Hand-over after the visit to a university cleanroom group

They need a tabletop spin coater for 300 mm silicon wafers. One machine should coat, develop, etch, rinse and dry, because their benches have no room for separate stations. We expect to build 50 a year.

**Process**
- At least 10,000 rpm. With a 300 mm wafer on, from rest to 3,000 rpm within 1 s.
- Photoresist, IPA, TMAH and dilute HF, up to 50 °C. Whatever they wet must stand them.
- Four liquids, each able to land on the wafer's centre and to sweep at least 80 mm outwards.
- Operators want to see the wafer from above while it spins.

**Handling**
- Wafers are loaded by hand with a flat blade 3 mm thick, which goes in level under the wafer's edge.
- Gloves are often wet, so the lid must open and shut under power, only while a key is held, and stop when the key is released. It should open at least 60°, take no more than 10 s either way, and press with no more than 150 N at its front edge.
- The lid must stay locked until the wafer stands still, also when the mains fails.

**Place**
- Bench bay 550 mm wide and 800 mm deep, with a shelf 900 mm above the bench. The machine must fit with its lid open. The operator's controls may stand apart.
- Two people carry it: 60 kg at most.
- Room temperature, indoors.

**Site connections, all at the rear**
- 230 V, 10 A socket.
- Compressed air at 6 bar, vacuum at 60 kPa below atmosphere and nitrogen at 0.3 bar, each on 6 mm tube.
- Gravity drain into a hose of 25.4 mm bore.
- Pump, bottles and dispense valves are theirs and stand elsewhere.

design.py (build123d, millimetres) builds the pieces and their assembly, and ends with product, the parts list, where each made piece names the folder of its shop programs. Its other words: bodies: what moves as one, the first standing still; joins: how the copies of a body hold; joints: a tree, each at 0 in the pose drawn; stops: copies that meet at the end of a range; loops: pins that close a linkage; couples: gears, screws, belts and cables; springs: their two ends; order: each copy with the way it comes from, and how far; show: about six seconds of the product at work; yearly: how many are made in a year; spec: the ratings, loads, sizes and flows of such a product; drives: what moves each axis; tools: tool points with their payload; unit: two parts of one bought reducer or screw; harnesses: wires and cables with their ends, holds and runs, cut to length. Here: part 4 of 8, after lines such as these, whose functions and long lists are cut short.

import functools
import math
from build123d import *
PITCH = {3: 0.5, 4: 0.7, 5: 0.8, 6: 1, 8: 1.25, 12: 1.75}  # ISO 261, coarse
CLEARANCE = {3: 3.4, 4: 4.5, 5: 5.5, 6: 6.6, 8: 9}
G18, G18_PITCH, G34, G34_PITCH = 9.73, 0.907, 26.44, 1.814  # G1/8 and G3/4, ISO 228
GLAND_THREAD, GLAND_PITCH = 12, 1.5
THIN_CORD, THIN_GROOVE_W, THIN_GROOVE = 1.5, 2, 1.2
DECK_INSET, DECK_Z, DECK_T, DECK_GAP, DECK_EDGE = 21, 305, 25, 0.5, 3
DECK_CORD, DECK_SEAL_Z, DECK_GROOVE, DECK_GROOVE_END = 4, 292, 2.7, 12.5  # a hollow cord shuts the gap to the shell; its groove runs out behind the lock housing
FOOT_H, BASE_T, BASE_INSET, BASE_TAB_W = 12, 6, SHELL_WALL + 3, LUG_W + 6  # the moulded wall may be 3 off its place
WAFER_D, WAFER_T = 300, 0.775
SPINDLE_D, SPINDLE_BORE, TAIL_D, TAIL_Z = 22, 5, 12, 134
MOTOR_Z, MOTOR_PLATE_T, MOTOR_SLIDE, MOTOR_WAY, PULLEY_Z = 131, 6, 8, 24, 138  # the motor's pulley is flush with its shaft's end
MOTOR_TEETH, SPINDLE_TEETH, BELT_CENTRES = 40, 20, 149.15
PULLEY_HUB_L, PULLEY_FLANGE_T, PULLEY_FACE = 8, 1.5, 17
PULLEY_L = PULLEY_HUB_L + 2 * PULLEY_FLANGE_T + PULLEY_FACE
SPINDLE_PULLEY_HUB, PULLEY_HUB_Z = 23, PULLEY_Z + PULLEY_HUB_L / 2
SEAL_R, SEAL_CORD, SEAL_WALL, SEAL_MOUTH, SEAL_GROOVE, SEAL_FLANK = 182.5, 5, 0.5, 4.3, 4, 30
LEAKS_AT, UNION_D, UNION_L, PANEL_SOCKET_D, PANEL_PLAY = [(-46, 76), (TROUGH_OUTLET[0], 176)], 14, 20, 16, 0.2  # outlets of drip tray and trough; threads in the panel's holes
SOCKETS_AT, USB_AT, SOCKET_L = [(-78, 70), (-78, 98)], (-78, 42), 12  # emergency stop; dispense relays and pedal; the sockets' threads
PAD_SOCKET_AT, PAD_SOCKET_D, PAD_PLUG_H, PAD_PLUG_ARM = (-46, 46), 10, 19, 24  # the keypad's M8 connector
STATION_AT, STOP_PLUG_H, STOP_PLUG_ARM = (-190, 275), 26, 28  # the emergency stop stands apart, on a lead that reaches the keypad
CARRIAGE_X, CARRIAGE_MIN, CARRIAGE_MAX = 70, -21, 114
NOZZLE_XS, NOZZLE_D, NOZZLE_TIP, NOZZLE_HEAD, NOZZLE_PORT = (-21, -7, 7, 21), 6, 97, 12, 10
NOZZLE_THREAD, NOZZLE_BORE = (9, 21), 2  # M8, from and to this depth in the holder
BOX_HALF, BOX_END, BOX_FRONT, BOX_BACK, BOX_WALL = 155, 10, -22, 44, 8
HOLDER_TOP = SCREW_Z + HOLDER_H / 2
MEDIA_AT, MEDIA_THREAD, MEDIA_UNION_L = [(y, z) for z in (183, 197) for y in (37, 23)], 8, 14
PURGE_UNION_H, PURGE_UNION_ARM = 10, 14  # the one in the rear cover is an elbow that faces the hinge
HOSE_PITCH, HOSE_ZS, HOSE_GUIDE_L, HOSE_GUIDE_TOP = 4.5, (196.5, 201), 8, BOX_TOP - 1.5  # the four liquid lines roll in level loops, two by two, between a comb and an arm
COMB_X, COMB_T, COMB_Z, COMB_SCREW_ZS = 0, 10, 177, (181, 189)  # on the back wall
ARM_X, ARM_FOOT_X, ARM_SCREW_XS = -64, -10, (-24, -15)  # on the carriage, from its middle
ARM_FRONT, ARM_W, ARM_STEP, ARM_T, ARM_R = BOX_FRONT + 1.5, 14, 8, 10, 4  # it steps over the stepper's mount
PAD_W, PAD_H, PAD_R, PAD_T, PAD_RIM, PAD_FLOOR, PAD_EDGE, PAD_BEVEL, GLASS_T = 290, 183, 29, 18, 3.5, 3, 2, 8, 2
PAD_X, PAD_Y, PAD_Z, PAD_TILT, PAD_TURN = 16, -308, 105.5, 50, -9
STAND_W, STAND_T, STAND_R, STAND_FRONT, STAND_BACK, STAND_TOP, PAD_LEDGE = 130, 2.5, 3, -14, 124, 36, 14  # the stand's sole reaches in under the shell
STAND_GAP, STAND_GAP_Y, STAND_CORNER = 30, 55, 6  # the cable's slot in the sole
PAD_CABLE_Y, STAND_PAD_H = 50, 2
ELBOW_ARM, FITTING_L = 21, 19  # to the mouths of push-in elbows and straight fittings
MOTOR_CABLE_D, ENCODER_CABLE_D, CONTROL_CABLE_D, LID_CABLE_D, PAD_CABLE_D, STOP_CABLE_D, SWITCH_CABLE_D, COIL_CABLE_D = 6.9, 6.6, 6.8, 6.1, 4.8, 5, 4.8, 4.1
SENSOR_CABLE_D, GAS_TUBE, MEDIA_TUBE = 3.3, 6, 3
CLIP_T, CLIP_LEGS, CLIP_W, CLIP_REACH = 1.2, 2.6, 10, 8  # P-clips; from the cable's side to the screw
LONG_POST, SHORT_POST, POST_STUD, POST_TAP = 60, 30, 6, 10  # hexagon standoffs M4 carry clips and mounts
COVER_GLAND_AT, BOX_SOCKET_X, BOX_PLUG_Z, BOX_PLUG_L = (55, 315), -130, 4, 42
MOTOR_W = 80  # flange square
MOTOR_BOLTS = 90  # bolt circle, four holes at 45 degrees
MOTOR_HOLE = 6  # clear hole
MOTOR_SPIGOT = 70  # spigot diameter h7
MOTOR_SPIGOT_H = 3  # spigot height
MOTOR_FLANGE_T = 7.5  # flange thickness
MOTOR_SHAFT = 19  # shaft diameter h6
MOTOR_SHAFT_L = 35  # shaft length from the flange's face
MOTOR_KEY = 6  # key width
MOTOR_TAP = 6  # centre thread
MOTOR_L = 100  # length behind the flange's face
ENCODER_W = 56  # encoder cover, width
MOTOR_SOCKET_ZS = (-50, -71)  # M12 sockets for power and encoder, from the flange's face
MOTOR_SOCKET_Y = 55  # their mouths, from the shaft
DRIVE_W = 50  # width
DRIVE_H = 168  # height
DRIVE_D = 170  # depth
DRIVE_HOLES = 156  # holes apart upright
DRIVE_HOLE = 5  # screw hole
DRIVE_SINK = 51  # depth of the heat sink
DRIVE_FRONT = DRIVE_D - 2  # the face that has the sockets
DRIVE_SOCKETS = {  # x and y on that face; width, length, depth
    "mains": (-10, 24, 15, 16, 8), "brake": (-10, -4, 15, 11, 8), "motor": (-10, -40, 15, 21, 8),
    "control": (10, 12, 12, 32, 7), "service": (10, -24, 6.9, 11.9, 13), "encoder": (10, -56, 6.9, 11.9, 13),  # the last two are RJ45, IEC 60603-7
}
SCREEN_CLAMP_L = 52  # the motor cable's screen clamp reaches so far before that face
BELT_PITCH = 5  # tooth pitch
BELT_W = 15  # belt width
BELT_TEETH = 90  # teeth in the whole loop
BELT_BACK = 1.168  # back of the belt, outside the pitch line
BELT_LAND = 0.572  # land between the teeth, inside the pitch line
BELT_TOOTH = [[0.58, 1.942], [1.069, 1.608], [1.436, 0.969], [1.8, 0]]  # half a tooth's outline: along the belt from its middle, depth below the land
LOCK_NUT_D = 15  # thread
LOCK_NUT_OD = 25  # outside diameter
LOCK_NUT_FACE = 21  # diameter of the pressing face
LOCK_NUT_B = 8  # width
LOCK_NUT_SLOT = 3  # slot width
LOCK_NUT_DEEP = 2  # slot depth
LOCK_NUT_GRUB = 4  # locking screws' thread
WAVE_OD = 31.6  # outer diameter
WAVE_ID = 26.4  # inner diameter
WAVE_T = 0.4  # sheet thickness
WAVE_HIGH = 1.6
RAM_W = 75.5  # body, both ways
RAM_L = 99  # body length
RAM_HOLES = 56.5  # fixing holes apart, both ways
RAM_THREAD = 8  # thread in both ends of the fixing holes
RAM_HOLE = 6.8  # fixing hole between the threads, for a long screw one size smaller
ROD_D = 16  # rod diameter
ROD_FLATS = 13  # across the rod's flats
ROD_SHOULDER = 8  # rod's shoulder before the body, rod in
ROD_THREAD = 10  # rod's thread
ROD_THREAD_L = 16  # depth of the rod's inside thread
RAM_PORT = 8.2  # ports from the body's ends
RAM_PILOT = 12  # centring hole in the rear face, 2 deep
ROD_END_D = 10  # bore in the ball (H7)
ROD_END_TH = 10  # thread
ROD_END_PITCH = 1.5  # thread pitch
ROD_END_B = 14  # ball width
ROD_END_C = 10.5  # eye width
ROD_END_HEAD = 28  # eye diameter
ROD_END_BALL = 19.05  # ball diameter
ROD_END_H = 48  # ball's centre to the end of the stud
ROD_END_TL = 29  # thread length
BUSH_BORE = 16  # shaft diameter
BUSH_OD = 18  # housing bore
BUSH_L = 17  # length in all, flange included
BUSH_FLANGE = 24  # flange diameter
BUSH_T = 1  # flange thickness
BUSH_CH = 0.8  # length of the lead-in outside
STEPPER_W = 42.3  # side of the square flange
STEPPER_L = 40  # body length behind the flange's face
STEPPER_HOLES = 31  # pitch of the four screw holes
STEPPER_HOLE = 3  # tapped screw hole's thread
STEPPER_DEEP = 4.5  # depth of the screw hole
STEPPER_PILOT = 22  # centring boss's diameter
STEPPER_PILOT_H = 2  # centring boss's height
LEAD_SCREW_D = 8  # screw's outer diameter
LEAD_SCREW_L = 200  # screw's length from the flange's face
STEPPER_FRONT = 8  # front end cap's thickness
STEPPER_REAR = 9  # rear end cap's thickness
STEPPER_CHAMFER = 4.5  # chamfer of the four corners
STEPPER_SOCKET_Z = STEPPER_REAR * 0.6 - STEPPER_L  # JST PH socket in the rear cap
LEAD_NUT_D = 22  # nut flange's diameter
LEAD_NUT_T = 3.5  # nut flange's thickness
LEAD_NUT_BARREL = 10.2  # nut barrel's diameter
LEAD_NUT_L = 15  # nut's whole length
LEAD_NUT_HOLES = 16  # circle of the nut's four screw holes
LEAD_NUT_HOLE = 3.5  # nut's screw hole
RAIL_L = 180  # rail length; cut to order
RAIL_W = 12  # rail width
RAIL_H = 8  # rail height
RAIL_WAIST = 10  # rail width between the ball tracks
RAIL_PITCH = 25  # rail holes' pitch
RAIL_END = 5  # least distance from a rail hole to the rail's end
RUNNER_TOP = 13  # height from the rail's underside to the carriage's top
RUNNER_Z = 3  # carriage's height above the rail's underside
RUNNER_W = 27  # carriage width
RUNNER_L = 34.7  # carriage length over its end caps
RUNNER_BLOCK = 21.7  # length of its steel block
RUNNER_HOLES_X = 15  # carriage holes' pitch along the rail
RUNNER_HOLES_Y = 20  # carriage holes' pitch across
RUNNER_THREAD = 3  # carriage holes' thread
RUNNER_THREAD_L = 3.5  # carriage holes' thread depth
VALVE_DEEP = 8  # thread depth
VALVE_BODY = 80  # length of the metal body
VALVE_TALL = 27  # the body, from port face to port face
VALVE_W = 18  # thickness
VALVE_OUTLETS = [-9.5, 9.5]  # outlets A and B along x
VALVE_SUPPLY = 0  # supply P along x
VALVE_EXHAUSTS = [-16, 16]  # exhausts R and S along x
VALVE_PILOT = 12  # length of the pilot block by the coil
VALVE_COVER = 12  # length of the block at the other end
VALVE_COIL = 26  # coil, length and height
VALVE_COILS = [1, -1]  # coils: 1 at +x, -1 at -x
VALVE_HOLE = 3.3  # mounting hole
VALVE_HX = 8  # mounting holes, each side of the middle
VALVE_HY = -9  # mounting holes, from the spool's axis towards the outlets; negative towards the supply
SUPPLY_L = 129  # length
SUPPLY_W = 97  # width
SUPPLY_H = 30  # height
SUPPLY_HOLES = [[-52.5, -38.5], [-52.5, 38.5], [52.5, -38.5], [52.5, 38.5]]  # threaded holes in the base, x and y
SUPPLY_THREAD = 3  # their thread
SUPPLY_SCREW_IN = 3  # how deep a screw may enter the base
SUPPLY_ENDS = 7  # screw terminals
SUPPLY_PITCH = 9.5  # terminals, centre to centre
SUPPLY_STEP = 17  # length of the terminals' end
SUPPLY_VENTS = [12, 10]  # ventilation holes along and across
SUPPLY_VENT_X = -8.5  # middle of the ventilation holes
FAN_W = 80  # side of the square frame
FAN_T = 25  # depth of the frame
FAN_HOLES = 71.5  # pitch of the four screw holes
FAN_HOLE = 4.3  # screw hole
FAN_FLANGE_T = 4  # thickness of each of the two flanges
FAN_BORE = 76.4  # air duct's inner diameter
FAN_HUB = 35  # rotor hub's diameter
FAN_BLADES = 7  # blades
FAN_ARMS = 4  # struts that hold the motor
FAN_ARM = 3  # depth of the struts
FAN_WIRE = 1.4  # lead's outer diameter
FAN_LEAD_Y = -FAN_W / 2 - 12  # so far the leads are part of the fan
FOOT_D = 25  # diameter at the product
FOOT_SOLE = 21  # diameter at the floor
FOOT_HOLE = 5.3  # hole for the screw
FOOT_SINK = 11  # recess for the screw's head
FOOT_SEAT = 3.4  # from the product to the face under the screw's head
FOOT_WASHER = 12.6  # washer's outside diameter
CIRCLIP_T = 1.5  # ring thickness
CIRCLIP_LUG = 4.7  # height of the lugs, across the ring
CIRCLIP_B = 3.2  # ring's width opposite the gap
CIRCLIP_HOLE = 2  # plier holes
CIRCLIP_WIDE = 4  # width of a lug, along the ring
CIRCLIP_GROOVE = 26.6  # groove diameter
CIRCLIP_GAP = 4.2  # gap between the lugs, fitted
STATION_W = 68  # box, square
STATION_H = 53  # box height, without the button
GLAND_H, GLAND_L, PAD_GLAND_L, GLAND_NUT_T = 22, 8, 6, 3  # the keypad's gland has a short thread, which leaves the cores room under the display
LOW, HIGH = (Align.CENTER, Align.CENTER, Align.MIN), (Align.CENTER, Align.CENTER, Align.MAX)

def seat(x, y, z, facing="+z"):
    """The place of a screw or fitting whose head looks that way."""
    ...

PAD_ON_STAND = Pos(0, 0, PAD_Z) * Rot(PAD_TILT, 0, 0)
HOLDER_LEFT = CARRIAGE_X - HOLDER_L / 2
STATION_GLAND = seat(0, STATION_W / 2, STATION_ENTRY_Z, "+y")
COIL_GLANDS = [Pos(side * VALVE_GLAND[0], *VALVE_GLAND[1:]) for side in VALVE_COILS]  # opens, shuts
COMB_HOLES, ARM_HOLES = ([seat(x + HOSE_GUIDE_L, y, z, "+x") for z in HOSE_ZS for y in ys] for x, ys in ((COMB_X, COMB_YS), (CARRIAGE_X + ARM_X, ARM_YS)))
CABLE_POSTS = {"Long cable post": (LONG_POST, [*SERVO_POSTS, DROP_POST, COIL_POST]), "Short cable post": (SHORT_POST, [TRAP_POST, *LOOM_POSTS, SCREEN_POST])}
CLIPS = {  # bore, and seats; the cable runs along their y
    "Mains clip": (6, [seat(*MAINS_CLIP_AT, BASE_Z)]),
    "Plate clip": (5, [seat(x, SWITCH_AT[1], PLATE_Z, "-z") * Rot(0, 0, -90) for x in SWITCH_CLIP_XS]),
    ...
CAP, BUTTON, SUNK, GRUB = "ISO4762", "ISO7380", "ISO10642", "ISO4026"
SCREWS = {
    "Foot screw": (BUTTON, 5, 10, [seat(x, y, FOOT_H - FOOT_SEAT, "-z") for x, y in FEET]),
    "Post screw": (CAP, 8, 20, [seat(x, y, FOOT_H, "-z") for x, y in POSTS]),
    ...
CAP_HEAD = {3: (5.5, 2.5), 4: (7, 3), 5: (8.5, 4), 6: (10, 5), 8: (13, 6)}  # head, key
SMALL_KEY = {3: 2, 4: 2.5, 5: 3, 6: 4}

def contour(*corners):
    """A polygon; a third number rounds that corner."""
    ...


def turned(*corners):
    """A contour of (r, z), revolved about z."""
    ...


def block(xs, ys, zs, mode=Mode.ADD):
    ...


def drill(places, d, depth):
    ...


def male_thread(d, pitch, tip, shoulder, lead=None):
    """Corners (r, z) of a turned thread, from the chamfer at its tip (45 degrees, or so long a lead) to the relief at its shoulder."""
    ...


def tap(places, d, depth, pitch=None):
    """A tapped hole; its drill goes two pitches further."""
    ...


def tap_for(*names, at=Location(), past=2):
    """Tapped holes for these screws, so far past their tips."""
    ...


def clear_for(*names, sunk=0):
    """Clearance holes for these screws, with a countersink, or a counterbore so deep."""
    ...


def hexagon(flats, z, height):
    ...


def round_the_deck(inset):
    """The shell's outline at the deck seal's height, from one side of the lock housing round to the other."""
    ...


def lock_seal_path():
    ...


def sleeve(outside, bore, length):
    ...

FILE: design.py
def make_hose_arm():  # it holds the liquid lines on the carriage, so that they don't bend at the nozzles' nuts
    left, right, under = CARRIAGE_X + ARM_X, CARRIAGE_X + ARM_FOOT_X, HOLDER_TOP + ARM_STEP
    side = contour((left, under), (HOLDER_LEFT, under, ARM_R), (HOLDER_LEFT, HOLDER_TOP), (right, HOLDER_TOP), (right, under + ARM_T),
                   (left + HOSE_GUIDE_L, under + ARM_T, ARM_R), (left + HOSE_GUIDE_L, HOSE_GUIDE_TOP), (left, HOSE_GUIDE_TOP))
    with BuildPart() as arm:
        extrude(Plane.XZ.offset(-ARM_FRONT) * side, ARM_W, dir=(0, 1, 0))
        drill(ARM_HOLES, MEDIA_TUBE, HOSE_GUIDE_L)
        clear_for("Arm screw")
    return arm.part


def make_hose_comb():  # the fixed end of their loops
    with BuildPart() as comb:
        block((COMB_X, COMB_X + HOSE_GUIDE_L), (BOX_BACK - COMB_T, BOX_BACK), (COMB_Z, HOSE_GUIDE_TOP))
        drill(COMB_HOLES, MEDIA_TUBE, HOSE_GUIDE_L)
        clear_for("Comb screw")
    return comb.part


def make_nozzle():  # M8 outside, a flat-bottomed M6 port above; the bore is the tube's, so nothing stands in it
    tip, bore, thread_end = NOZZLE_TIP - HOLDER_TOP, NOZZLE_BORE / 2, -NOZZLE_THREAD[1]
    with BuildPart() as nozzle:
        add(turned((bore, tip), (1.8, tip), (NOZZLE_D / 2, tip + 4), (NOZZLE_D / 2, thread_end), *male_thread(8, PITCH[8], thread_end, 0)[1:], (6, 0), (6, NOZZLE_HEAD), (bore, NOZZLE_HEAD)))
        tap([Pos(0, 0, NOZZLE_HEAD)], 6, NOZZLE_PORT - 2)
    return nozzle.part


# ======== Keypad ========


def pad_outline(inset):
    with BuildSketch() as outline:
        RectangleRounded(PAD_W - 2 * inset, PAD_H - 2 * inset, PAD_R - inset)
    return outline.sketch


def make_keypad_case():
    with BuildPart() as case:
        extrude(pad_outline(0), -PAD_T)
        chamfer(case.edges().group_by(Axis.Z)[0], PAD_BEVEL)
        fillet(case.edges().group_by(Axis.Z)[-1], PAD_EDGE)
        extrude(pad_outline(PAD_RIM), -GLASS_T, mode=Mode.SUBTRACT)
        extrude(pad_outline(PAD_LEDGE), PAD_FLOOR - PAD_T, mode=Mode.SUBTRACT)
        drill([Pos(0, PAD_CABLE_Y, 0)], GLAND_THREAD + PANEL_PLAY, PAD_T)  # for the cable's gland
        clear_for("Stand screw")
    return case.part


def stand_corners(inset):
    """y and z of the stand's heel, toe, knee and top, so far under its outer face."""
    top, y, z = (PAD_ON_STAND * Pos(0, STAND_TOP, -PAD_T - inset)).position, STAND_FRONT + inset, STAND_PAD_H + inset
    radius = STAND_R + STAND_T - inset
    return [(STAND_BACK, z), (y, z, radius), (y, top.Z - (top.Y - y) * math.tan(math.radians(PAD_TILT)), radius), (top.Y, top.Z)]


def make_keypad_stand():
    section = contour(*stand_corners(0), *reversed(stand_corners(STAND_T)))
    with BuildPart() as stand:
        extrude(Plane.YZ * section, STAND_W / 2, both=True)
        fillet(stand.edges().filter_by(lambda edge: abs(edge.length - STAND_T) < 0.001), STAND_CORNER)
        with BuildSketch():
            with Locations((0, STAND_BACK)):
                SlotOverall(2 * (STAND_BACK - STAND_GAP_Y), STAND_GAP, rotation=90)
        extrude(amount=STAND_PAD_H + STAND_T, mode=Mode.SUBTRACT)
        drill([PAD_ON_STAND * place for place in SCREWS["Stand screw"][3]], CLEARANCE[4], PAD_FLOOR + STAND_T)
    return stand.part


# ======== Bought units ========


def make_servo_motor():
    with BuildPart() as housing:
        Box(MOTOR_W, MOTOR_W, MOTOR_L - 0.3 * ENCODER_W, align=HIGH)
        chamfer(housing.edges().filter_by(Axis.Z), 0.06 * MOTOR_W)
        with Locations((0, 0, 0.3 * ENCODER_W - MOTOR_L)):
            Box(ENCODER_W, ENCODER_W, 0.3 * ENCODER_W, align=HIGH)  # encoder cover
        with BuildSketch(Plane.XY.offset(-MOTOR_FLANGE_T)):
            with PolarLocations(MOTOR_BOLTS / 2 + 5, 4, 45):
                SlotCenterToCenter(10, 2 * MOTOR_HOLE)  # room for the screws and their key
        extrude(amount=-MOTOR_L, mode=Mode.SUBTRACT)
        with Locations((0, 0, MOTOR_SPIGOT_H / 2)):
            Cylinder(MOTOR_SPIGOT / 2, MOTOR_SPIGOT_H)
        with PolarLocations(MOTOR_BOLTS / 2, 4, 45):
            Cylinder(MOTOR_HOLE / 2, 3 * MOTOR_FLANGE_T, mode=Mode.SUBTRACT)
        with Locations(*[seat(0, MOTOR_W / 2, z, "+y") for z in MOTOR_SOCKET_ZS]):
            Box(0.3 * MOTOR_W, 16, 5, align=LOW)
            Cylinder(6, MOTOR_SOCKET_Y - MOTOR_W / 2, align=LOW)  # M12, IEC 61076-2
        with Locations((0, 0, MOTOR_SPIGOT_H)):
            Cylinder(MOTOR_SHAFT / 2 + 0.1, MOTOR_SPIGOT_H + 0.8 * MOTOR_L, align=HIGH, mode=Mode.SUBTRACT)
    return housing.part


def make_servo_motor_shaft():
    with BuildPart() as shaft:
        with Locations((0, 0, MOTOR_SHAFT_L)):
            Cylinder(MOTOR_SHAFT / 2, MOTOR_SHAFT_L + 0.75 * MOTOR_L, align=HIGH)
        chamfer(shaft.edges().group_by(Axis.Z)[-1], MOTOR_SHAFT * 0.04)
        with Locations((0, MOTOR_SHAFT / 2 + 0.4 * MOTOR_KEY, 0.58 * MOTOR_SHAFT_L)):
            Box(MOTOR_KEY, MOTOR_SHAFT / 2, 0.6 * MOTOR_SHAFT_L, align=(Align.CENTER, Align.MAX, Align.CENTER))  # key
        with Locations((0, 0, MOTOR_SHAFT_L)):
            Cylinder(MOTOR_TAP / 2, 4 * MOTOR_TAP, mode=Mode.SUBTRACT)
    return shaft.part


def make_servo_drive_sink():
    with BuildPart() as sink:
        Box(DRIVE_W, DRIVE_H, 3, align=LOW)  # back plate
        Box(DRIVE_W, DRIVE_H - 5 * DRIVE_HOLE, DRIVE_SINK, align=LOW)
        with Locations((0, 0, 5)):
            with GridLocations(DRIVE_W / 8, 1, 7, 1):
                Box(DRIVE_W / 14, DRIVE_H, DRIVE_SINK - 9, align=LOW, mode=Mode.SUBTRACT)  # air ways between the fins
        with GridLocations(1, DRIVE_HOLES, 1, 2):
            Cylinder(DRIVE_HOLE / 2, 20, mode=Mode.SUBTRACT)
    return sink.part


def make_servo_drive():
    high = DRIVE_H - 5 * DRIVE_HOLE
    with BuildPart() as housing:
        with Locations((0, 0, DRIVE_SINK)):
            Box(DRIVE_W, high, DRIVE_D - DRIVE_SINK - 2, align=LOW)
        fillet(housing.edges().filter_by(Axis.Y).group_by(Axis.Z)[-1], 4)
        with Locations((0, high / 2, (DRIVE_SINK + DRIVE_D) / 2), (0, -high / 2, (DRIVE_SINK + DRIVE_D) / 2)):
            with GridLocations(DRIVE_W / 8, 1, 6, 1):
                Box(DRIVE_W / 20, 4, (DRIVE_D - DRIVE_SINK) * 0.5, mode=Mode.SUBTRACT)  # vents
        with Locations((0, high * 0.4, DRIVE_D - 2)):
            Box(DRIVE_W * 0.8, high * 0.12, 2, align=LOW)  # display and keys
        for x, y, *size in DRIVE_SOCKETS.values():
            with Locations((x, y, DRIVE_FRONT)):
                Box(*size, align=HIGH, mode=Mode.SUBTRACT)
    return housing.part


def make_screen_clamp():  # a tongue on the drive, with a band round the motor cable's bared screen
    x, y, width, *_ = DRIVE_SOCKETS["motor"]
    under, tip = x + width / 2 + 1, DRIVE_FRONT + SCREEN_CLAMP_L
    with BuildPart() as clamp:
        block((under, under + 1.5), (y - 6, y + 6), (DRIVE_FRONT, tip))
        block((x, under), (y - 2, y + 2), (tip - CLIP_W, tip))
        with Locations((x, y, tip)):
            Cylinder(MOTOR_CABLE_D / 2 + 1, CLIP_W, align=HIGH)
        drill([Pos(x, y, tip)], MOTOR_CABLE_D, CLIP_W)
    return clamp.part


def on_belt(s, h):
    """The point that lies s along the belt, clockwise from the motor's pulley, and h outside the pitch line."""
    r1, r2 = MOTOR_TEETH * BELT_PITCH / (2 * math.pi), SPINDLE_TEETH * BELT_PITCH / (2 * math.pi)
    a = math.asin((r1 - r2) / BELT_CENTRES)
    run = BELT_CENTRES * math.cos(a)
    if s < run:  # upper run
        return (r1 + h) * math.sin(a) + s * math.cos(a), (r1 + h) * math.cos(a) - s * math.sin(a)
    s -= run
    if s < r2 * (math.pi - 2 * a):  # round the spindle's pulley
        t = math.pi / 2 - a - s / r2
        return BELT_CENTRES + (r2 + h) * math.cos(t), (r2 + h) * math.sin(t)
    s -= r2 * (math.pi - 2 * a)
    if s < run:  # lower run
        return BELT_CENTRES + (r2 + h) * math.sin(a) - s * math.cos(a), -(r2 + h) * math.cos(a) - s * math.sin(a)
    t = a - math.pi / 2 - (s - run) / r1  # round the motor's pulley
    return (r1 + h) * math.cos(t), (r1 + h) * math.sin(t)


def make_timing_belt():
    half = [(u, -BELT_LAND - depth) for u, depth in BELT_TOOTH]
    inside = [on_belt((k + 0.5) * BELT_PITCH + u, h) for k in range(BELT_TEETH) for u, h in [(-u, h) for u, h in half[::-1]] + half]
    a = math.asin((MOTOR_TEETH - SPINDLE_TEETH) * BELT_PITCH / (2 * math.pi * BELT_CENTRES))
    r1, r2 = [n * BELT_PITCH / (2 * math.pi) + BELT_BACK for n in (MOTOR_TEETH, SPINDLE_TEETH)]
    top1, top2 = (r1 * math.sin(a), r1 * math.cos(a)), (BELT_CENTRES + r2 * math.sin(a), r2 * math.cos(a))
    with BuildPart() as belt:
        with BuildLine(Plane.XY.offset(-BELT_W / 2)) as back:  # the smooth back
            Line(top1, top2)
            ThreePointArc(top2, (BELT_CENTRES + r2, 0), (top2[0], -top2[1]))
            Line((top2[0], -top2[1]), (top1[0], -top1[1]))
            ThreePointArc((top1[0], -top1[1]), (-r1, 0), top1)
        extrude(Face(back.wire(), [Wire.make_polygon([(x, y, -BELT_W / 2) for x, y in inside])]), amount=BELT_W, dir=(0, 0, 1))
    return belt.part


def make_spindle_lock_nut():
    with BuildPart() as nut:
        Cylinder(LOCK_NUT_OD / 2, LOCK_NUT_B, align=LOW)
        chamfer(nut.edges().group_by(Axis.Z)[0], (LOCK_NUT_OD - LOCK_NUT_FACE) / 2)
        Cylinder(LOCK_NUT_D / 2, 3 * LOCK_NUT_B, mode=Mode.SUBTRACT)
        with PolarLocations(LOCK_NUT_OD / 2, 3, 60):
            Box(2 * LOCK_NUT_DEEP, LOCK_NUT_SLOT, 3 * LOCK_NUT_B, mode=Mode.SUBTRACT)
        with Locations(*[Rot(0, 0, 120 * k) * Pos(LOCK_NUT_OD / 2, 0, 0.58 * LOCK_NUT_B) * Rot(0, 90, 0) for k in range(3)]):
            Cylinder(LOCK_NUT_GRUB / 2, 2, mode=Mode.SUBTRACT)  # locking screws, a little sunk
            Cylinder(LOCK_NUT_GRUB / 4, 4, mode=Mode.SUBTRACT)
    return nut.part


def wave_line(radius):
    turns = [math.radians(10 * i) for i in range(36)]
    wave = (WAVE_HIGH - WAVE_T) / 2
    return Edge.make_spline([(radius * math.cos(a), radius * math.sin(a), wave + wave * math.cos(3 * a)) for a in turns], periodic=True)


def make_wave_spring():
    with BuildPart() as washer:
        sheet = Face.make_surface_from_curves(wave_line(WAVE_ID / 2), wave_line(WAVE_OD / 2))  # the waved underside
        extrude(sheet, amount=WAVE_T, dir=(0, 0, 1))
    return washer.part


def make_lid_cylinder():
    cap, half = 2 * RAM_PORT, RAM_W / 2
    corners = [(x, y) for x in (-RAM_HOLES / 2, RAM_HOLES / 2) for y in (-RAM_HOLES / 2, RAM_HOLES / 2)]
    with BuildPart() as body:
        for z, side, height in ((0, RAM_W, cap), (cap, RAM_W - 0.6, RAM_L - 2 * cap), (RAM_L - cap, RAM_W, cap)):  # cap, barrel, cap
            with BuildSketch(Plane.XY.offset(z)):
                RectangleRounded(side, side, 0.1 * RAM_W)
            extrude(amount=height)
        with BuildSketch(Plane.XY.offset(cap)):  # T-grooves for sensors, on three sides of the barrel
            with Locations((half - 1, 0), (1 - half, 0)):
                Rectangle(3, 5.2)
            with Locations((half - 3.4, 0), (3.4 - half, 0)):
                Rectangle(2.2, 6.4)
            with Locations((0, half - 1)):
                Rectangle(5.2, 3)
            with Locations((0, half - 3.4)):
                Rectangle(6.4, 2.2)
        extrude(amount=RAM_L - 2 * cap, mode=Mode.SUBTRACT)
        with Locations(*[(x, y, 0) for x, y in corners]):
            Cylinder(RAM_HOLE / 2, RAM_L, align=LOW, mode=Mode.SUBTRACT)
            Cylinder(RAM_THREAD / 2, 2 * RAM_THREAD, align=LOW, mode=Mode.SUBTRACT)
        with Locations(*[(x, y, RAM_L) for x, y in corners]):
            Cylinder(RAM_THREAD / 2, 2 * RAM_THREAD, align=HIGH, mode=Mode.SUBTRACT)
        with Locations(*[Location((0, -half, z), (90, 0, 0)) for z in (RAM_PORT, RAM_L - RAM_PORT)]):
            Cylinder(G18 / 2, 7.5, align=HIGH, mode=Mode.SUBTRACT)  # air ports
        Cylinder(RAM_PILOT / 2, 2, align=LOW, mode=Mode.SUBTRACT)
        with Locations((0, 0, RAM_L)):
            Cylinder(ROD_D / 2 + 0.1, RAM_L - cap, align=HIGH, mode=Mode.SUBTRACT)
            Cylinder(ROD_D / 2 + 2, 1, align=HIGH, mode=Mode.SUBTRACT)  # the rod seal's seat
    return body.part


def make_piston_rod():
    top = RAM_L + ROD_SHOULDER
    with BuildPart() as rod:
        with Locations((0, 0, top)):
            Cylinder(ROD_D / 2, top - 2 * RAM_PORT - 0.5, align=HIGH)
        chamfer(rod.faces().sort_by(Axis.Z)[-1].edges(), 0.5)
        with Locations((ROD_FLATS / 2 + 5, 0, top), (-ROD_FLATS / 2 - 5, 0, top)):
            Box(10, ROD_D, ROD_SHOULDER - 1, align=HIGH, mode=Mode.SUBTRACT)  # flats for a spanner
        drill([Pos(0, 0, top)], ROD_THREAD, ROD_THREAD_L)
    return rod.part


def make_rod_end():
    with BuildPart() as body:
        with Locations(Location((0, 0, 0), (90, 0, 0))):
            Cylinder(ROD_END_HEAD / 2, ROD_END_C)
        fillet(body.edges().filter_by(GeomType.CIRCLE), ROD_END_C * 0.15)
        with BuildSketch(Plane.XZ):  # half of the neck and stud, turned about z
            with BuildLine():
                Polyline((0, -ROD_END_BALL / 4 - ROD_END_HEAD / 4), (ROD_END_TH * 0.58, -ROD_END_BALL / 4 - ROD_END_HEAD / 4), (ROD_END_TH * 0.56, -ROD_END_HEAD / 2 - ROD_END_PITCH), (ROD_END_TH / 2, ROD_END_TL - ROD_END_H), (ROD_END_TH / 2, ROD_END_PITCH - ROD_END_H), (ROD_END_TH / 2 - ROD_END_PITCH * 0.7, -ROD_END_H), (0, -ROD_END_H), close=True)
            make_face()
        revolve(axis=Axis.Z)
        with Locations(Location((0, ROD_END_C / 2, 0), (90, 0, 0)), Location((0, -ROD_END_C / 2, 0), (90, 0, 0))):
            Cylinder(ROD_END_BALL * 0.35 + ROD_END_HEAD * 0.15, ROD_END_C * 0.1, mode=Mode.SUBTRACT)  # the race lies a little below the eye's faces
        Sphere(ROD_END_BALL / 2 + 0.03, mode=Mode.SUBTRACT)
    return body.part


def make_rod_end_ball():
    with BuildPart() as ball:
        Sphere(ROD_END_BALL / 2)
        Box(ROD_END_BALL, ROD_END_B, ROD_END_BALL, mode=Mode.INTERSECT)
        with Locations(Location((0, 0, 0), (90, 0, 0))):
            Cylinder(ROD_END_D / 2, ROD_END_B, mode=Mode.SUBTRACT)
    return ball.part


def make_hinge_bush():
    with BuildPart() as bush:
        with Locations((0, 0, BUSH_T - BUSH_L)):
            Cylinder(BUSH_OD / 2, BUSH_L, align=LOW)
        chamfer(bush.edges().filter_by(GeomType.CIRCLE).sort_by(Axis.Z)[0], BUSH_CH, BUSH_CH * math.tan(math.radians(30)), reference=bush.faces().filter_by(GeomType.CYLINDER)[0])
        Cylinder(BUSH_FLANGE / 2, BUSH_T, align=LOW)
        Cylinder(BUSH_BORE / 2, 3 * BUSH_L, mode=Mode.SUBTRACT)
        rims = bush.edges().filter_by(GeomType.CIRCLE)
        chamfer(rims.group_by(Axis.Z)[-1].sort_by(SortBy.RADIUS)[0], 0.3 * BUSH_T)
        fillet(rims.group_by(Axis.Z)[-1].sort_by(SortBy.RADIUS)[-1], 0.2 * BUSH_T)
    return bush.part


def make_stepper():
    with BuildPart() as caps:
        with Locations((0, 0, -STEPPER_FRONT / 2)):
            Box(STEPPER_W, STEPPER_W, STEPPER_FRONT)
        with Locations((0, 0, STEPPER_REAR / 2 - STEPPER_L)):
            Box(STEPPER_W, STEPPER_W, STEPPER_REAR)
        chamfer(caps.edges().filter_by(Axis.Z), STEPPER_CHAMFER)
        with Locations((0, 0, STEPPER_PILOT_H / 2)):
            Cylinder(STEPPER_PILOT / 2, STEPPER_PILOT_H)
        with Locations((0, 0, STEPPER_PILOT_H)):
            Hole(LEAD_SCREW_D / 2 + 0.1, STEPPER_PILOT_H + STEPPER_FRONT - 1)
        with Locations(*[(x, y, 0) for x in (-STEPPER_HOLES / 2, STEPPER_HOLES / 2) for y in (-STEPPER_HOLES / 2, STEPPER_HOLES / 2)]):
            Hole(STEPPER_HOLE / 2, STEPPER_DEEP)
        with Locations(*[(x, y, -STEPPER_L + 0.6) for x in (-STEPPER_HOLES / 2, STEPPER_HOLES / 2) for y in (-STEPPER_HOLES / 2, STEPPER_HOLES / 2)]):
            Cylinder((STEPPER_W - STEPPER_HOLES) / 4, 1.2, mode=Mode.SUBTRACT)  # the case screws' heads lie in these
        with Locations((0, -STEPPER_W / 2, STEPPER_SOCKET_Z)):
            Box(16, 12, 5, mode=Mode.SUBTRACT)  # socket for the leads' plug
        with Locations(*[Location((2 * k - 5, -STEPPER_W / 2 + 3.5, STEPPER_SOCKET_Z), (90, 0, 0)) for k in range(6)]):
            Cylinder(0.3, 5.5)  # its six pins
    return caps.part


def make_stepper_stator():
    with BuildPart() as stator:
        with Locations((0, 0, (STEPPER_REAR - STEPPER_L - STEPPER_FRONT) / 2)):
            Box(STEPPER_W, STEPPER_W, STEPPER_L - STEPPER_FRONT - STEPPER_REAR)
        chamfer(stator.edges().filter_by(Axis.Z), STEPPER_CHAMFER)
    return stator.part


def make_lead_screw():
    low = 1.2 - STEPPER_FRONT
    with BuildPart() as screw:
        with Locations((0, 0, (LEAD_SCREW_L + low) / 2)):
            Cylinder(LEAD_SCREW_D / 2, LEAD_SCREW_L - low)
        chamfer(screw.edges().group_by(Axis.Z)[-1], 0.8)
    return screw.part


def make_lead_nut():
    mid = (LEAD_SCREW_L + STEPPER_PILOT_H) / 2
    with BuildPart() as nut:
        with Locations((0, 0, mid)):
            Cylinder(LEAD_NUT_BARREL / 2, LEAD_NUT_L)
        with Locations((0, 0, mid + LEAD_NUT_L / 2 - 1.5 - LEAD_NUT_T / 2)):
            Cylinder(LEAD_NUT_D / 2, LEAD_NUT_T)
            with PolarLocations(LEAD_NUT_HOLES / 2, 4):
                Cylinder(LEAD_NUT_HOLE / 2, LEAD_NUT_T, mode=Mode.SUBTRACT)
        with Locations((0, 0, mid)):
            Cylinder(LEAD_SCREW_D / 2 + 0.05, LEAD_NUT_L, mode=Mode.SUBTRACT)
    return nut.part

def rail_bar(length, play):  # the rail's section, grown by the play, drawn along x
    w, n, h = RAIL_W / 2 + play, RAIL_WAIST / 2 + play, RAIL_H
    with BuildPart() as bar:
        with BuildSketch(Plane.YZ):
            with BuildLine():
                Polyline((0, -play), (w, -play), (w, h * 0.45), (n, h * 0.58), (n, h * 0.68), (w, h * 0.8), (w, h * 0.95 + play), (w - h * 0.05, h + play), (0, h + play), close=True)
            make_face()
            mirror(about=Plane.YZ)
        extrude(amount=length / 2, both=True)
    return bar.part


def make_rail():
    count = int((RAIL_L - 2 * RAIL_END) // RAIL_PITCH) + 1
    with BuildPart() as rail:
        add(rail_bar(RAIL_L, 0))
        with GridLocations(RAIL_PITCH, 1, count, 1):
            Cylinder(1.5, 6, align=LOW, mode=Mode.SUBTRACT)  # M3, from below
    return rail.part


def make_rail_carriage():
    with BuildPart() as carriage:
        with Locations((0, 0, RUNNER_TOP)):
            Box(RUNNER_BLOCK, RUNNER_W, RUNNER_TOP - RUNNER_Z, align=HIGH)
        chamfer(carriage.edges().filter_by(Axis.X).group_by(Axis.Z)[-1], RUNNER_TOP * 0.02)
        with Locations((0, 0, RUNNER_Z)):  # the plastic end caps, a little smaller than the block
            Box(RUNNER_L, RUNNER_W * 0.97, (RUNNER_TOP - RUNNER_Z) * 0.95, align=LOW)
        with Locations((RUNNER_L / 2 - RUNNER_TOP * 0.04, 0, RUNNER_Z), (RUNNER_TOP * 0.04 - RUNNER_L / 2, 0, RUNNER_Z)):  # the line between cap and end seal
            Box(0.3, RUNNER_W, RUNNER_TOP, align=LOW, mode=Mode.SUBTRACT)
            Box(0.3, RUNNER_W * 0.94, (RUNNER_TOP - RUNNER_Z) * 0.92, align=LOW)
        add(rail_bar(RUNNER_L, 0.15), mode=Mode.SUBTRACT)
        with Locations((0, 0, RUNNER_TOP - RUNNER_THREAD_L / 2)):
            with GridLocations(RUNNER_HOLES_X, RUNNER_HOLES_Y, 2, 2):
                Cylinder(RUNNER_THREAD / 2, RUNNER_THREAD_L, mode=Mode.SUBTRACT)
    return carriage.part


def make_lid_valve():
    with BuildPart() as body:
        with Locations((0, 0, VALVE_W / 2)):
            Box(VALVE_BODY, VALVE_TALL, VALVE_W)
        fillet(body.edges().filter_by(Axis.X), 1)
        with Locations((-VALVE_HX, VALVE_HY), (VALVE_HX, VALVE_HY)):
            Cylinder(VALVE_HOLE / 2, 3 * VALVE_W, mode=Mode.SUBTRACT)
        with Locations(*[Location((x, VALVE_TALL / 2, VALVE_W / 2), (90, 0, 0)) for x in VALVE_OUTLETS], Location((VALVE_SUPPLY, -VALVE_TALL / 2, VALVE_W / 2), (90, 0, 0))):
            Cylinder(G18 / 2, 2 * VALVE_DEEP, mode=Mode.SUBTRACT)
        with Locations(*[Location((x, -VALVE_TALL / 2, VALVE_W / 2), (90, 0, 0)) for x in VALVE_EXHAUSTS]):
            Cylinder(G18 / 2, 2 * VALVE_DEEP, mode=Mode.SUBTRACT)
    return body.part


def make_lid_valve_pilots():
    with BuildPart() as ends:
        for side, long in ((1, VALVE_PILOT), (-1, VALVE_COVER)):
            with Locations((side * (VALVE_BODY + long) / 2, 0, VALVE_W / 2)):
                Box(long, VALVE_TALL - 1, VALVE_W - 0.6)
        fillet(ends.edges().filter_by(Axis.X), 1)
        for side in VALVE_COILS:  # the button that switches the valve by hand
            with Locations(Location((side * (VALVE_BODY + VALVE_PILOT) / 2, VALVE_TALL / 2 - 0.5, VALVE_W / 2), (90, 0, 0))):
                Cylinder(3.2, 4, mode=Mode.SUBTRACT)
                Cylinder(2.5, 4)
    return ends.part


def make_lid_valve_coils():
    with BuildPart() as coil:
        for side in VALVE_COILS:
            x, top = side * (VALVE_BODY / 2 + VALVE_PILOT), VALVE_TALL / 2 - 1
            with Locations((x + side * (VALVE_COIL / 2 + 0.1), top - VALVE_COIL / 2, VALVE_W / 2)):
                Box(VALVE_COIL - 0.2, VALVE_COIL, VALVE_W - 0.4)
            with Locations((x + side * (VALVE_COIL / 2 + 0.5), top + 13, VALVE_W / 2)):
                Box(VALVE_COIL - 1, 26, VALVE_W - 2)  # the plug
            with Locations(Location((x + side * (VALVE_COIL + 1.5), top - VALVE_COIL / 2, VALVE_W / 2), (0, 90, 0))):
                Cylinder(0.34 * VALVE_W, 5)  # the nut that holds the coil
            with Locations((x + side * VALVE_COIL / 2, top + 26, VALVE_W / 2)):
                with Locations(Rotation(90, 0, 0)):
                    Cylinder(2.5, 3, mode=Mode.SUBTRACT)  # the plug's screw, sunk
        chamfer(coil.edges().filter_by(Axis.Y), 0.8)
        with Locations(*COIL_GLANDS):
            Cylinder(5, 12, align=HIGH)  # the plugs are turned so that their leads hang down
    return coil.part


def make_power_supply():
    edge = SUPPLY_L / 2 - SUPPLY_STEP  # the cover ends here, the terminals begin
    side = -SUPPLY_W / 2 + 3 + SUPPLY_ENDS * SUPPLY_PITCH / 2  # middle of the terminals
    with BuildPart() as supply:
        with Locations((-SUPPLY_STEP / 2, 0, 0)):
            Box(SUPPLY_L - SUPPLY_STEP, SUPPLY_W, SUPPLY_H, align=LOW)
        Box(SUPPLY_L, SUPPLY_W, 1.5, align=LOW)
        with Locations((edge + SUPPLY_STEP / 2 - 1, side, 0)):
            Box(SUPPLY_STEP - 2, SUPPLY_ENDS * SUPPLY_PITCH + 1.5, SUPPLY_H - 13, align=LOW)
        with Locations(*[(edge + SUPPLY_STEP / 2 - 1, side + (k - SUPPLY_ENDS / 2) * SUPPLY_PITCH, 0) for k in range(SUPPLY_ENDS + 1)]):
            Box(SUPPLY_STEP - 2, 1.5, SUPPLY_H - 5, align=LOW)
        with Locations(*[(edge + SUPPLY_STEP / 2, side + (k + 0.5 - SUPPLY_ENDS / 2) * SUPPLY_PITCH, SUPPLY_H - 13) for k in range(SUPPLY_ENDS)]):
            Cylinder(SUPPLY_PITCH * 0.35, 2.5, align=LOW)  # terminal screws
        with Locations(*[(edge + SUPPLY_STEP / 2, side + (k + 0.5 - SUPPLY_ENDS / 2) * SUPPLY_PITCH, SUPPLY_H - 10.5) for k in range(SUPPLY_ENDS)]):
            Box(SUPPLY_PITCH * 0.6, 1, 1.6, mode=Mode.SUBTRACT)
        with Locations(Location((edge, SUPPLY_W / 2 - 5, SUPPLY_H / 2), (0, 90, 0))):
            Cylinder(2.5, 4, align=LOW)  # trims the output voltage
        with Locations((SUPPLY_VENT_X, 0, SUPPLY_H)):
            with GridLocations(8, 8, *SUPPLY_VENTS):
                Cylinder(2.5, 2, mode=Mode.SUBTRACT)
        with Locations(*[(x, y, 0) for x, y in SUPPLY_HOLES]):
            Cylinder(SUPPLY_THREAD, SUPPLY_SCREW_IN, align=LOW)  # clinched nuts
            Cylinder(SUPPLY_THREAD / 2, SUPPLY_SCREW_IN, align=LOW, mode=Mode.SUBTRACT)
    return supply.part


def make_supply_terminal_cover():
    edge = SUPPLY_L / 2 - SUPPLY_STEP
    with BuildPart() as cover:
        with Locations((edge + 0.3, -SUPPLY_W / 2 + 3 + SUPPLY_ENDS * SUPPLY_PITCH / 2, SUPPLY_H - 0.5)):
            Box(SUPPLY_STEP - 0.3, SUPPLY_ENDS * SUPPLY_PITCH + 1.5, 1.2, align=(Align.MIN, Align.CENTER, Align.MAX))
        with Locations((SUPPLY_L / 2, -SUPPLY_W / 2 + 3 + SUPPLY_ENDS * SUPPLY_PITCH / 2, SUPPLY_H - 0.5)):
            Box(1.2, SUPPLY_ENDS * SUPPLY_PITCH + 1.5, 7, align=(Align.MAX, Align.CENTER, Align.MAX))
    return cover.part


def make_fan_frame():
    with BuildPart() as frame:
        with BuildSketch(Plane.XY, Plane.XY.offset(FAN_T - FAN_FLANGE_T)):
            RectangleRounded(FAN_W, FAN_W, (FAN_W - FAN_HOLES) * 0.42)
        extrude(amount=FAN_FLANGE_T)
        with Locations((0, 0, FAN_T / 2)):
            Cylinder(FAN_W / 2 - 0.2, FAN_T)
            Cylinder(FAN_BORE / 2, FAN_T, mode=Mode.SUBTRACT)
        with Locations((0, 0, FAN_ARM / 2)):
            Cylinder(FAN_HUB / 2, FAN_ARM)  # motor's base, with the circuit board inside
        reach = (FAN_BORE + 1 - FAN_HUB) / 2 + 1
        for k in range(FAN_ARMS):
            with Locations(Location((0, 0, 0), (0, 0, 360 / FAN_ARMS * k - 90)) * Location((FAN_HUB / 2 - 1 + reach / 2, 0, FAN_ARM / 2))):
                Box(reach, 2 * FAN_WIRE + 1.4, FAN_ARM)
        with Locations(*[(x, y, FAN_T / 2) for x in (-FAN_HOLES / 2, FAN_HOLES / 2) for y in (-FAN_HOLES / 2, FAN_HOLES / 2)]):
            Cylinder(FAN_HOLE / 2, FAN_T, mode=Mode.SUBTRACT)
        with Locations((0, -FAN_HUB / 2 + 1 - FAN_W / 2, FAN_WIRE / 2)):
            Box(2 * FAN_WIRE + 0.1, FAN_W, FAN_WIRE + 0.1, mode=Mode.SUBTRACT)  # the leads' channel, out through the flange
    return frame.part


def make_fan_rotor():
    low, high = FAN_ARM + 0.4, FAN_T - 0.5
    tall, tip = high - low - 0.8, FAN_BORE / 2 - 0.012 * FAN_W - 0.1
    with BuildPart() as blade:
        for r, lean in ((FAN_HUB / 2 - 0.6, 48), (tip + 2, 28)):
            c, s = math.cos(math.radians(lean)), math.sin(math.radians(lean))
            half = tall / s / 2 * 0.94
            with BuildSketch(Plane((r, 0, (low + high) / 2), (0, c, s), (1, 0, 0))):
                with BuildLine():
                    ThreePointArc((-half, 0), (0, half * 0.14 + 0.5 + FAN_W / 150), (half, 0))
                    ThreePointArc((half, 0), (0, half * 0.14), (-half, 0))
                make_face()
        loft()
        with Locations((0, 0, (low + high) / 2)):
            Cylinder(tip, high - low, mode=Mode.INTERSECT)
    with BuildPart() as rotor:
        with Locations((0, 0, (low + high) / 2)):
            Cylinder(FAN_HUB / 2, high - low)
        fillet(rotor.edges().group_by(Axis.Z)[-1], FAN_HUB * 0.04)
        for k in range(FAN_BLADES):
            add(blade.part.rotate(Axis.Z, 360 / FAN_BLADES * k))
    return rotor.part


def make_fan_leads():
    start, end = -FAN_HUB / 2 + 0.9, FAN_LEAD_Y
    with BuildPart() as leads:
        with Locations(*[Location((x, (start + end) / 2, FAN_WIRE / 2), (90, 0, 0)) for x in (-FAN_WIRE / 2, FAN_WIRE / 2)]):
            Cylinder(FAN_WIRE / 2 - 0.02, start - end)
    return leads.part


def make_foot():
    with BuildPart() as foot:
        with Locations((0, 0, -FOOT_H / 2)):
            Cone(FOOT_SOLE / 2, FOOT_D / 2, FOOT_H)
        fillet(foot.edges().group_by(Axis.Z)[0], 0.08 * FOOT_H + 0.3)
        with Locations((0, 0, -FOOT_H / 2)):
            Cylinder(FOOT_HOLE / 2, FOOT_H, mode=Mode.SUBTRACT)
        with Locations((0, 0, -(FOOT_H + FOOT_SEAT) / 2)):
            Cylinder(FOOT_SINK / 2, FOOT_H - FOOT_SEAT, mode=Mode.SUBTRACT)
        with Locations((0, 0, 0.5 - FOOT_SEAT)):
            Cylinder(FOOT_WASHER / 2, 1, mode=Mode.SUBTRACT)  # the washer, moulded in
    return foot.part


def make_foot_washer():
    with BuildPart() as washer:
        with Locations((0, 0, 0.5 - FOOT_SEAT)):
            Cylinder(FOOT_WASHER / 2, 1)
            Cylinder(FOOT_HOLE / 2, 1, mode=Mode.SUBTRACT)
    return washer.part


def make_circlip():
    inner, across = CIRCLIP_GROOVE / 2, (CIRCLIP_GAP + CIRCLIP_WIDE) / 2
    down = math.sqrt((inner + CIRCLIP_LUG - CIRCLIP_HOLE) ** 2 - across**2)
    with BuildPart() as ring:
        with BuildSketch() as flat:
            with Locations((0, 0.2 * CIRCLIP_B)):
                Circle(inner + 0.8 * CIRCLIP_B)  # off centre: the ring thins towards its lugs
            with Locations((-across, -0.6 * inner), (across, -0.6 * inner)):
                Rectangle(CIRCLIP_WIDE, inner + CIRCLIP_LUG, align=(Align.CENTER, Align.MAX))
            Circle(inner + CIRCLIP_LUG, mode=Mode.INTERSECT)
            Circle(inner, mode=Mode.SUBTRACT)
            Rectangle(CIRCLIP_GAP, inner + 2 * CIRCLIP_LUG, align=(Align.CENTER, Align.MAX), mode=Mode.SUBTRACT)
            fillet(flat.vertices(), 0.15 * CIRCLIP_B)
            with Locations((-across, -down), (across, -down)):
                Circle(CIRCLIP_HOLE / 2, mode=Mode.SUBTRACT)  # for the pliers
        extrude(amount=CIRCLIP_T)
    return ring.part


# ======== Other bought parts ========


@functools.cache
def make_screw(standard, d, length):
    with BuildPart() as screw:
        Cylinder(d / 2, length, align=HIGH)
        chamfer(screw.edges().sort_by(Axis.Z)[0], min(0.12 * d, 0.6))
        if standard == CAP:
            (head, key), top = CAP_HEAD[d], d
            Cylinder(head / 2, top, align=LOW)
            chamfer(screw.edges().sort_by(Axis.Z)[-1], 0.08 * d)
        elif standard == BUTTON:
            key, top = SMALL_KEY[d], 0.55 * d
            add(turned((0, 0), (0.95 * d, 0), (0.95 * d, 0.08 * d), (0.75 * d, 0.36 * d, 0.6 * d), (0.4 * d, top), (0, top)))
        elif standard == SUNK:
            key, top = SMALL_KEY[d], 0
            Cone(d / 2, 1.12 * d, 0.62 * d, align=HIGH)
        else:
            key, top = d / 2, 0
        add(hexagon(key, top, -0.45 * d), mode=Mode.SUBTRACT)
    return screw.part


def screws(name, frame=Location()):
    *size, places = SCREWS[name]
    return [frame * place * make_screw(*size) for place in places]


def clips(name, frame=Location()):
    bore, places = CLIPS[name]
    return [frame * place * make_p_clip(bore) for place in places]


def posts(name):
    length, places = CABLE_POSTS[name]
    return [place * seat(0, 0, length, "-z") * make_stud_standoff(length, POST_STUD, POST_TAP) for place in places]


def magnet(face, d):
    return face * Pos(0, 0, -d) * make_screw(CAP, d, 2 * d)


def make_vented_screw():
    with BuildPart() as screw:
        add(make_screw(CAP, 6, 16))
        Cylinder(1.25, 40, mode=Mode.SUBTRACT)
    return screw.part


@functools.cache
def make_nut(d, flats, height):
    with BuildPart() as nut:
        add(hexagon(flats, 0, height))
        drill([Pos(0, 0, height)], d, height)
    return nut.part


@functools.cache
def make_stud_standoff(length, stud, tapped):  # M4
    with BuildPart() as standoff:
        add(hexagon(7, 0, length))
        Cylinder(2, length + stud, align=LOW)
        drill([seat(0, 0, 0, "-z")], 4, tapped)
    return standoff.part


def make_o_ring(bore, cord):
    with BuildPart() as ring:
        Torus((bore + cord) / 2, cord / 2)
    return ring.part


def make_hollow_ring(radius, cord):  # half of the lid's weight squeezes its seal, and the window's doesn't make the plastic clamp creep
    with BuildPart() as seal:
        Torus(radius, cord / 2)
        Torus(radius, cord / 2 - SEAL_WALL, mode=Mode.SUBTRACT)
    return seal.part


def make_cord(path, d, wall=0):
    with BuildPart() as cord:
        with BuildSketch(Plane(path @ 0, z_dir=path % 0)):
            Circle(d / 2)
            if wall:
                Circle(d / 2 - wall, mode=Mode.SUBTRACT)
        sweep(path=path)
    return cord.part


def make_deck_seal():
    return make_cord(round_the_deck(DECK_INSET + (DECK_GROOVE - DECK_GAP) / 2), DECK_CORD, SEAL_WALL)


def make_lock_seal():
    return make_cord(lock_seal_path(), THIN_CORD)


@functools.cache
def make_dowel(d, length):
    with BuildPart() as pin:
        Cylinder(d / 2, length, align=LOW)
        chamfer(pin.edges().filter_by(GeomType.CIRCLE), 0.3)
    return pin.part


def make_e_clip():
    with BuildPart() as clip:
        add(sleeve(16, 8, 1))
        block((0, 8), (-3.3, 3.3), (0, 1), Mode.SUBTRACT)
    return clip.part


def make_wafer():
    with BuildPart() as wafer:
        with BuildSketch():
            Circle(WAFER_D / 2)
            with Locations((0, -WAFER_D / 2 - 1)):
                RegularPolygon(2, 4, mode=Mode.SUBTRACT)  # 90 degree notch, 1 deep
        extrude(amount=WAFER_T)
    return wafer.part


def make_pulley(teeth, flange, hub, bore, x, screw, key=0):
    """HTD 5M pulley for the place x on the belt, turned so that its grooves take the belt's teeth. Without flanges, its teeth are that much wider."""
    r = teeth * BELT_PITCH / (2 * math.pi) - BELT_LAND
    spots = [on_belt((k + 0.5) * BELT_PITCH, 0) for k in range(BELT_TEETH)]
    tooth = max(spots) if x else min(spots)
    gap = contour((0.3, 1.9), (-2.16, 1.4, 1.2), (-2.16, -1.4, 1.2), (0.3, -1.9))
    with BuildPart() as pulley:
        Cylinder(hub / 2, PULLEY_HUB_L, align=LOW)
        with BuildSketch(Plane.XY.offset(PULLEY_HUB_L)):
            Circle(r)
            with PolarLocations(r, teeth, math.degrees(math.atan2(tooth[1], tooth[0] - x))):
                add(gap, mode=Mode.SUBTRACT)
        extrude(amount=PULLEY_L - PULLEY_HUB_L)
        if flange:
            with Locations((0, 0, PULLEY_HUB_L), (0, 0, PULLEY_L - PULLEY_FLANGE_T)):
                Cylinder(flange / 2, PULLEY_FLANGE_T, align=LOW)
        drill([Pos(0, 0, PULLEY_L)], bore, PULLEY_L)
        drill([seat(-hub / 2, 0, PULLEY_HUB_L / 2, "-x")], screw, hub / 2)
        if key:
            block((-key / 2, key / 2), (0, bore / 2 + 2.8), (0, PULLEY_L), Mode.SUBTRACT)
    return pulley.part


def make_spindle_pulley():
    plain = make_pulley(SPINDLE_TEETH, 36, SPINDLE_PULLEY_HUB, TAIL_D, BELT_CENTRES, 4)
    with BuildPart() as pulley:
        add(plain)
        tap_for("Flag screw", at=Pos(0, 0, -PULLEY_Z))
    return pulley.part


@functools.cache
def make_push_in():  # G1/8, 6 mm tube
    with BuildPart() as fitting:
        add(turned((0, -6), (G18 / 2, -6), (G18 / 2, 0), (5.9, 0), (5.9, 16.5), (5, 16.5), (5, FITTING_L), (0, FITTING_L)))
        add(hexagon(13, 0, 5))
        drill([Pos(0, 0, FITTING_L)], 6.2, 17)
        drill([Pos(0, 0, FITTING_L)], 4.5, 25)
    return fitting.part


@functools.cache
def make_push_in_elbow(thread, body, tube, height=None):
    """The tube goes in from +x, at that height or one body's width above the seat."""
    height = height or body
    with BuildPart() as elbow:
        Cylinder(thread / 2, 4.5, align=HIGH)
        Cylinder(body / 2, height + body / 2, align=LOW)
        with Locations(seat(0, 0, height, "+x")):
            Cylinder(body / 2 - 0.5, ELBOW_ARM, align=LOW)
        drill([seat(ELBOW_ARM, 0, height, "+x")], tube + 0.2, 14)
        drill([seat(ELBOW_ARM, 0, height, "+x")], tube * 2 / 3, ELBOW_ARM)
        drill([Pos(0, 0, height + 2.5)], 4.5, height + 7)
    return elbow.part


@functools.cache
def make_union(thread, flats, tube, length):
    """Push-in bulkhead union; its hexagon seats on z = 0."""
    with BuildPart() as union:
        Cylinder(thread / 2, length, align=HIGH)
        add(hexagon(flats, 0, 4))
        Cylinder(thread / 2, 9, align=LOW)
        drill([Pos(0, 0, 9), seat(0, 0, -length, "-z")], tube + 0.2, 10)
        drill([Pos(0, 0, 9)], tube - 1, length + 9)
    return union.part


def make_elbow_union():  # the tube goes in from +x, and on downward
    with BuildPart() as union:
        Cylinder(MEDIA_THREAD / 2, MEDIA_UNION_L, align=HIGH)
        add(hexagon(10, 0, 4))
        Cylinder(MEDIA_THREAD / 2, PURGE_UNION_H + 4.5, align=LOW)
        with Locations(seat(0, 0, PURGE_UNION_H, "+x")):
            Cylinder(3.5, PURGE_UNION_ARM, align=LOW)
        for mouth, length in ((seat(PURGE_UNION_ARM, 0, PURGE_UNION_H, "+x"), PURGE_UNION_ARM), (seat(0, 0, -MEDIA_UNION_L, "-z"), MEDIA_UNION_L + PURGE_UNION_H + 2)):
            drill([mouth], MEDIA_TUBE + 0.2, 10)
            drill([mouth], MEDIA_TUBE - 1, length)
    return union.part


def make_dispenser_socket():  # M12 with pins, in an M16 thread
    return turned((0, -SOCKET_L), (8, -SOCKET_L), (8, 0), (10, 0), (10, 3), (6, 3), (6, 12), (4.2, 12), (4.2, 4), (0, 4))


def make_dispenser_plug():  # M12, straight, moulded on its cable
    return turned((0, 1), (4, 1), (4, 8), (6, 8), (6, 0), (7.25, 0), (7.25, 12), (6.5, 12), (6.5, 30), (4.5, BOX_PLUG_L), (0, BOX_PLUG_L))


@functools.cache
def make_signal_socket():  # M12, in an M16 hole
    return turned((0, -SOCKET_L), (8, -SOCKET_L), (8, 0), (10, 0), (10, 3), (8, 3), (8, 12), (6, 12), (6, 4), (4, 4), (4, 11.5), (0, 11.5))


def make_keypad_socket():  # M8, in an M10 hole
    return turned((0, -SOCKET_L), (5, -SOCKET_L), (5, 0), (6.5, 0), (6.5, 3), (4, 3), (4, -4), (2.7, -4), (2.7, 2.5), (0, 2.5))


def make_keypad_plug():  # M8, angled
    with BuildPart() as body:
        add(turned((2.8, 0), (4, 0), (4, 6.5), (5, 6.5), (5, 11), (6.25, 11), (6.25, PAD_PLUG_H + 6.25, 3), (0, PAD_PLUG_H + 6.25), (0, 7), (2.8, 7)))
        with Locations(seat(0, 0, PAD_PLUG_H, "+x")):
            Cylinder(5.5, PAD_PLUG_ARM, align=LOW)
        drill([seat(PAD_PLUG_ARM, 0, PAD_PLUG_H, "+x")], 5, 12)
    return body.part


def make_stop_plug():  # M12, angled
    with BuildPart() as body:
        add(turned((4.1, 0), (6, 0), (6, 7.5), (7.25, 7.5), (7.25, 16), (8, 16), (8, STOP_PLUG_H + 8, 3), (0, STOP_PLUG_H + 8), (0, 8), (4.1, 8)))
        with Locations(seat(0, 0, STOP_PLUG_H, "+x")):
            Cylinder(7, STOP_PLUG_ARM, align=LOW)
        drill([seat(STOP_PLUG_ARM, 0, STOP_PLUG_H, "+x")], 5.5, 12)
    return body.part


def make_stop_station():
    with BuildPart() as box:
        with BuildSketch():
            RectangleRounded(STATION_W, STATION_W, 5)
        extrude(amount=STATION_H)
        fillet(box.edges().group_by(Axis.Z)[-1], 2)
        add(STATION_GLAND * make_gland(STOP_CABLE_D, GLAND_L))
        drill([Pos(0, 0, STATION_H)], 22, 10)
    return box.part
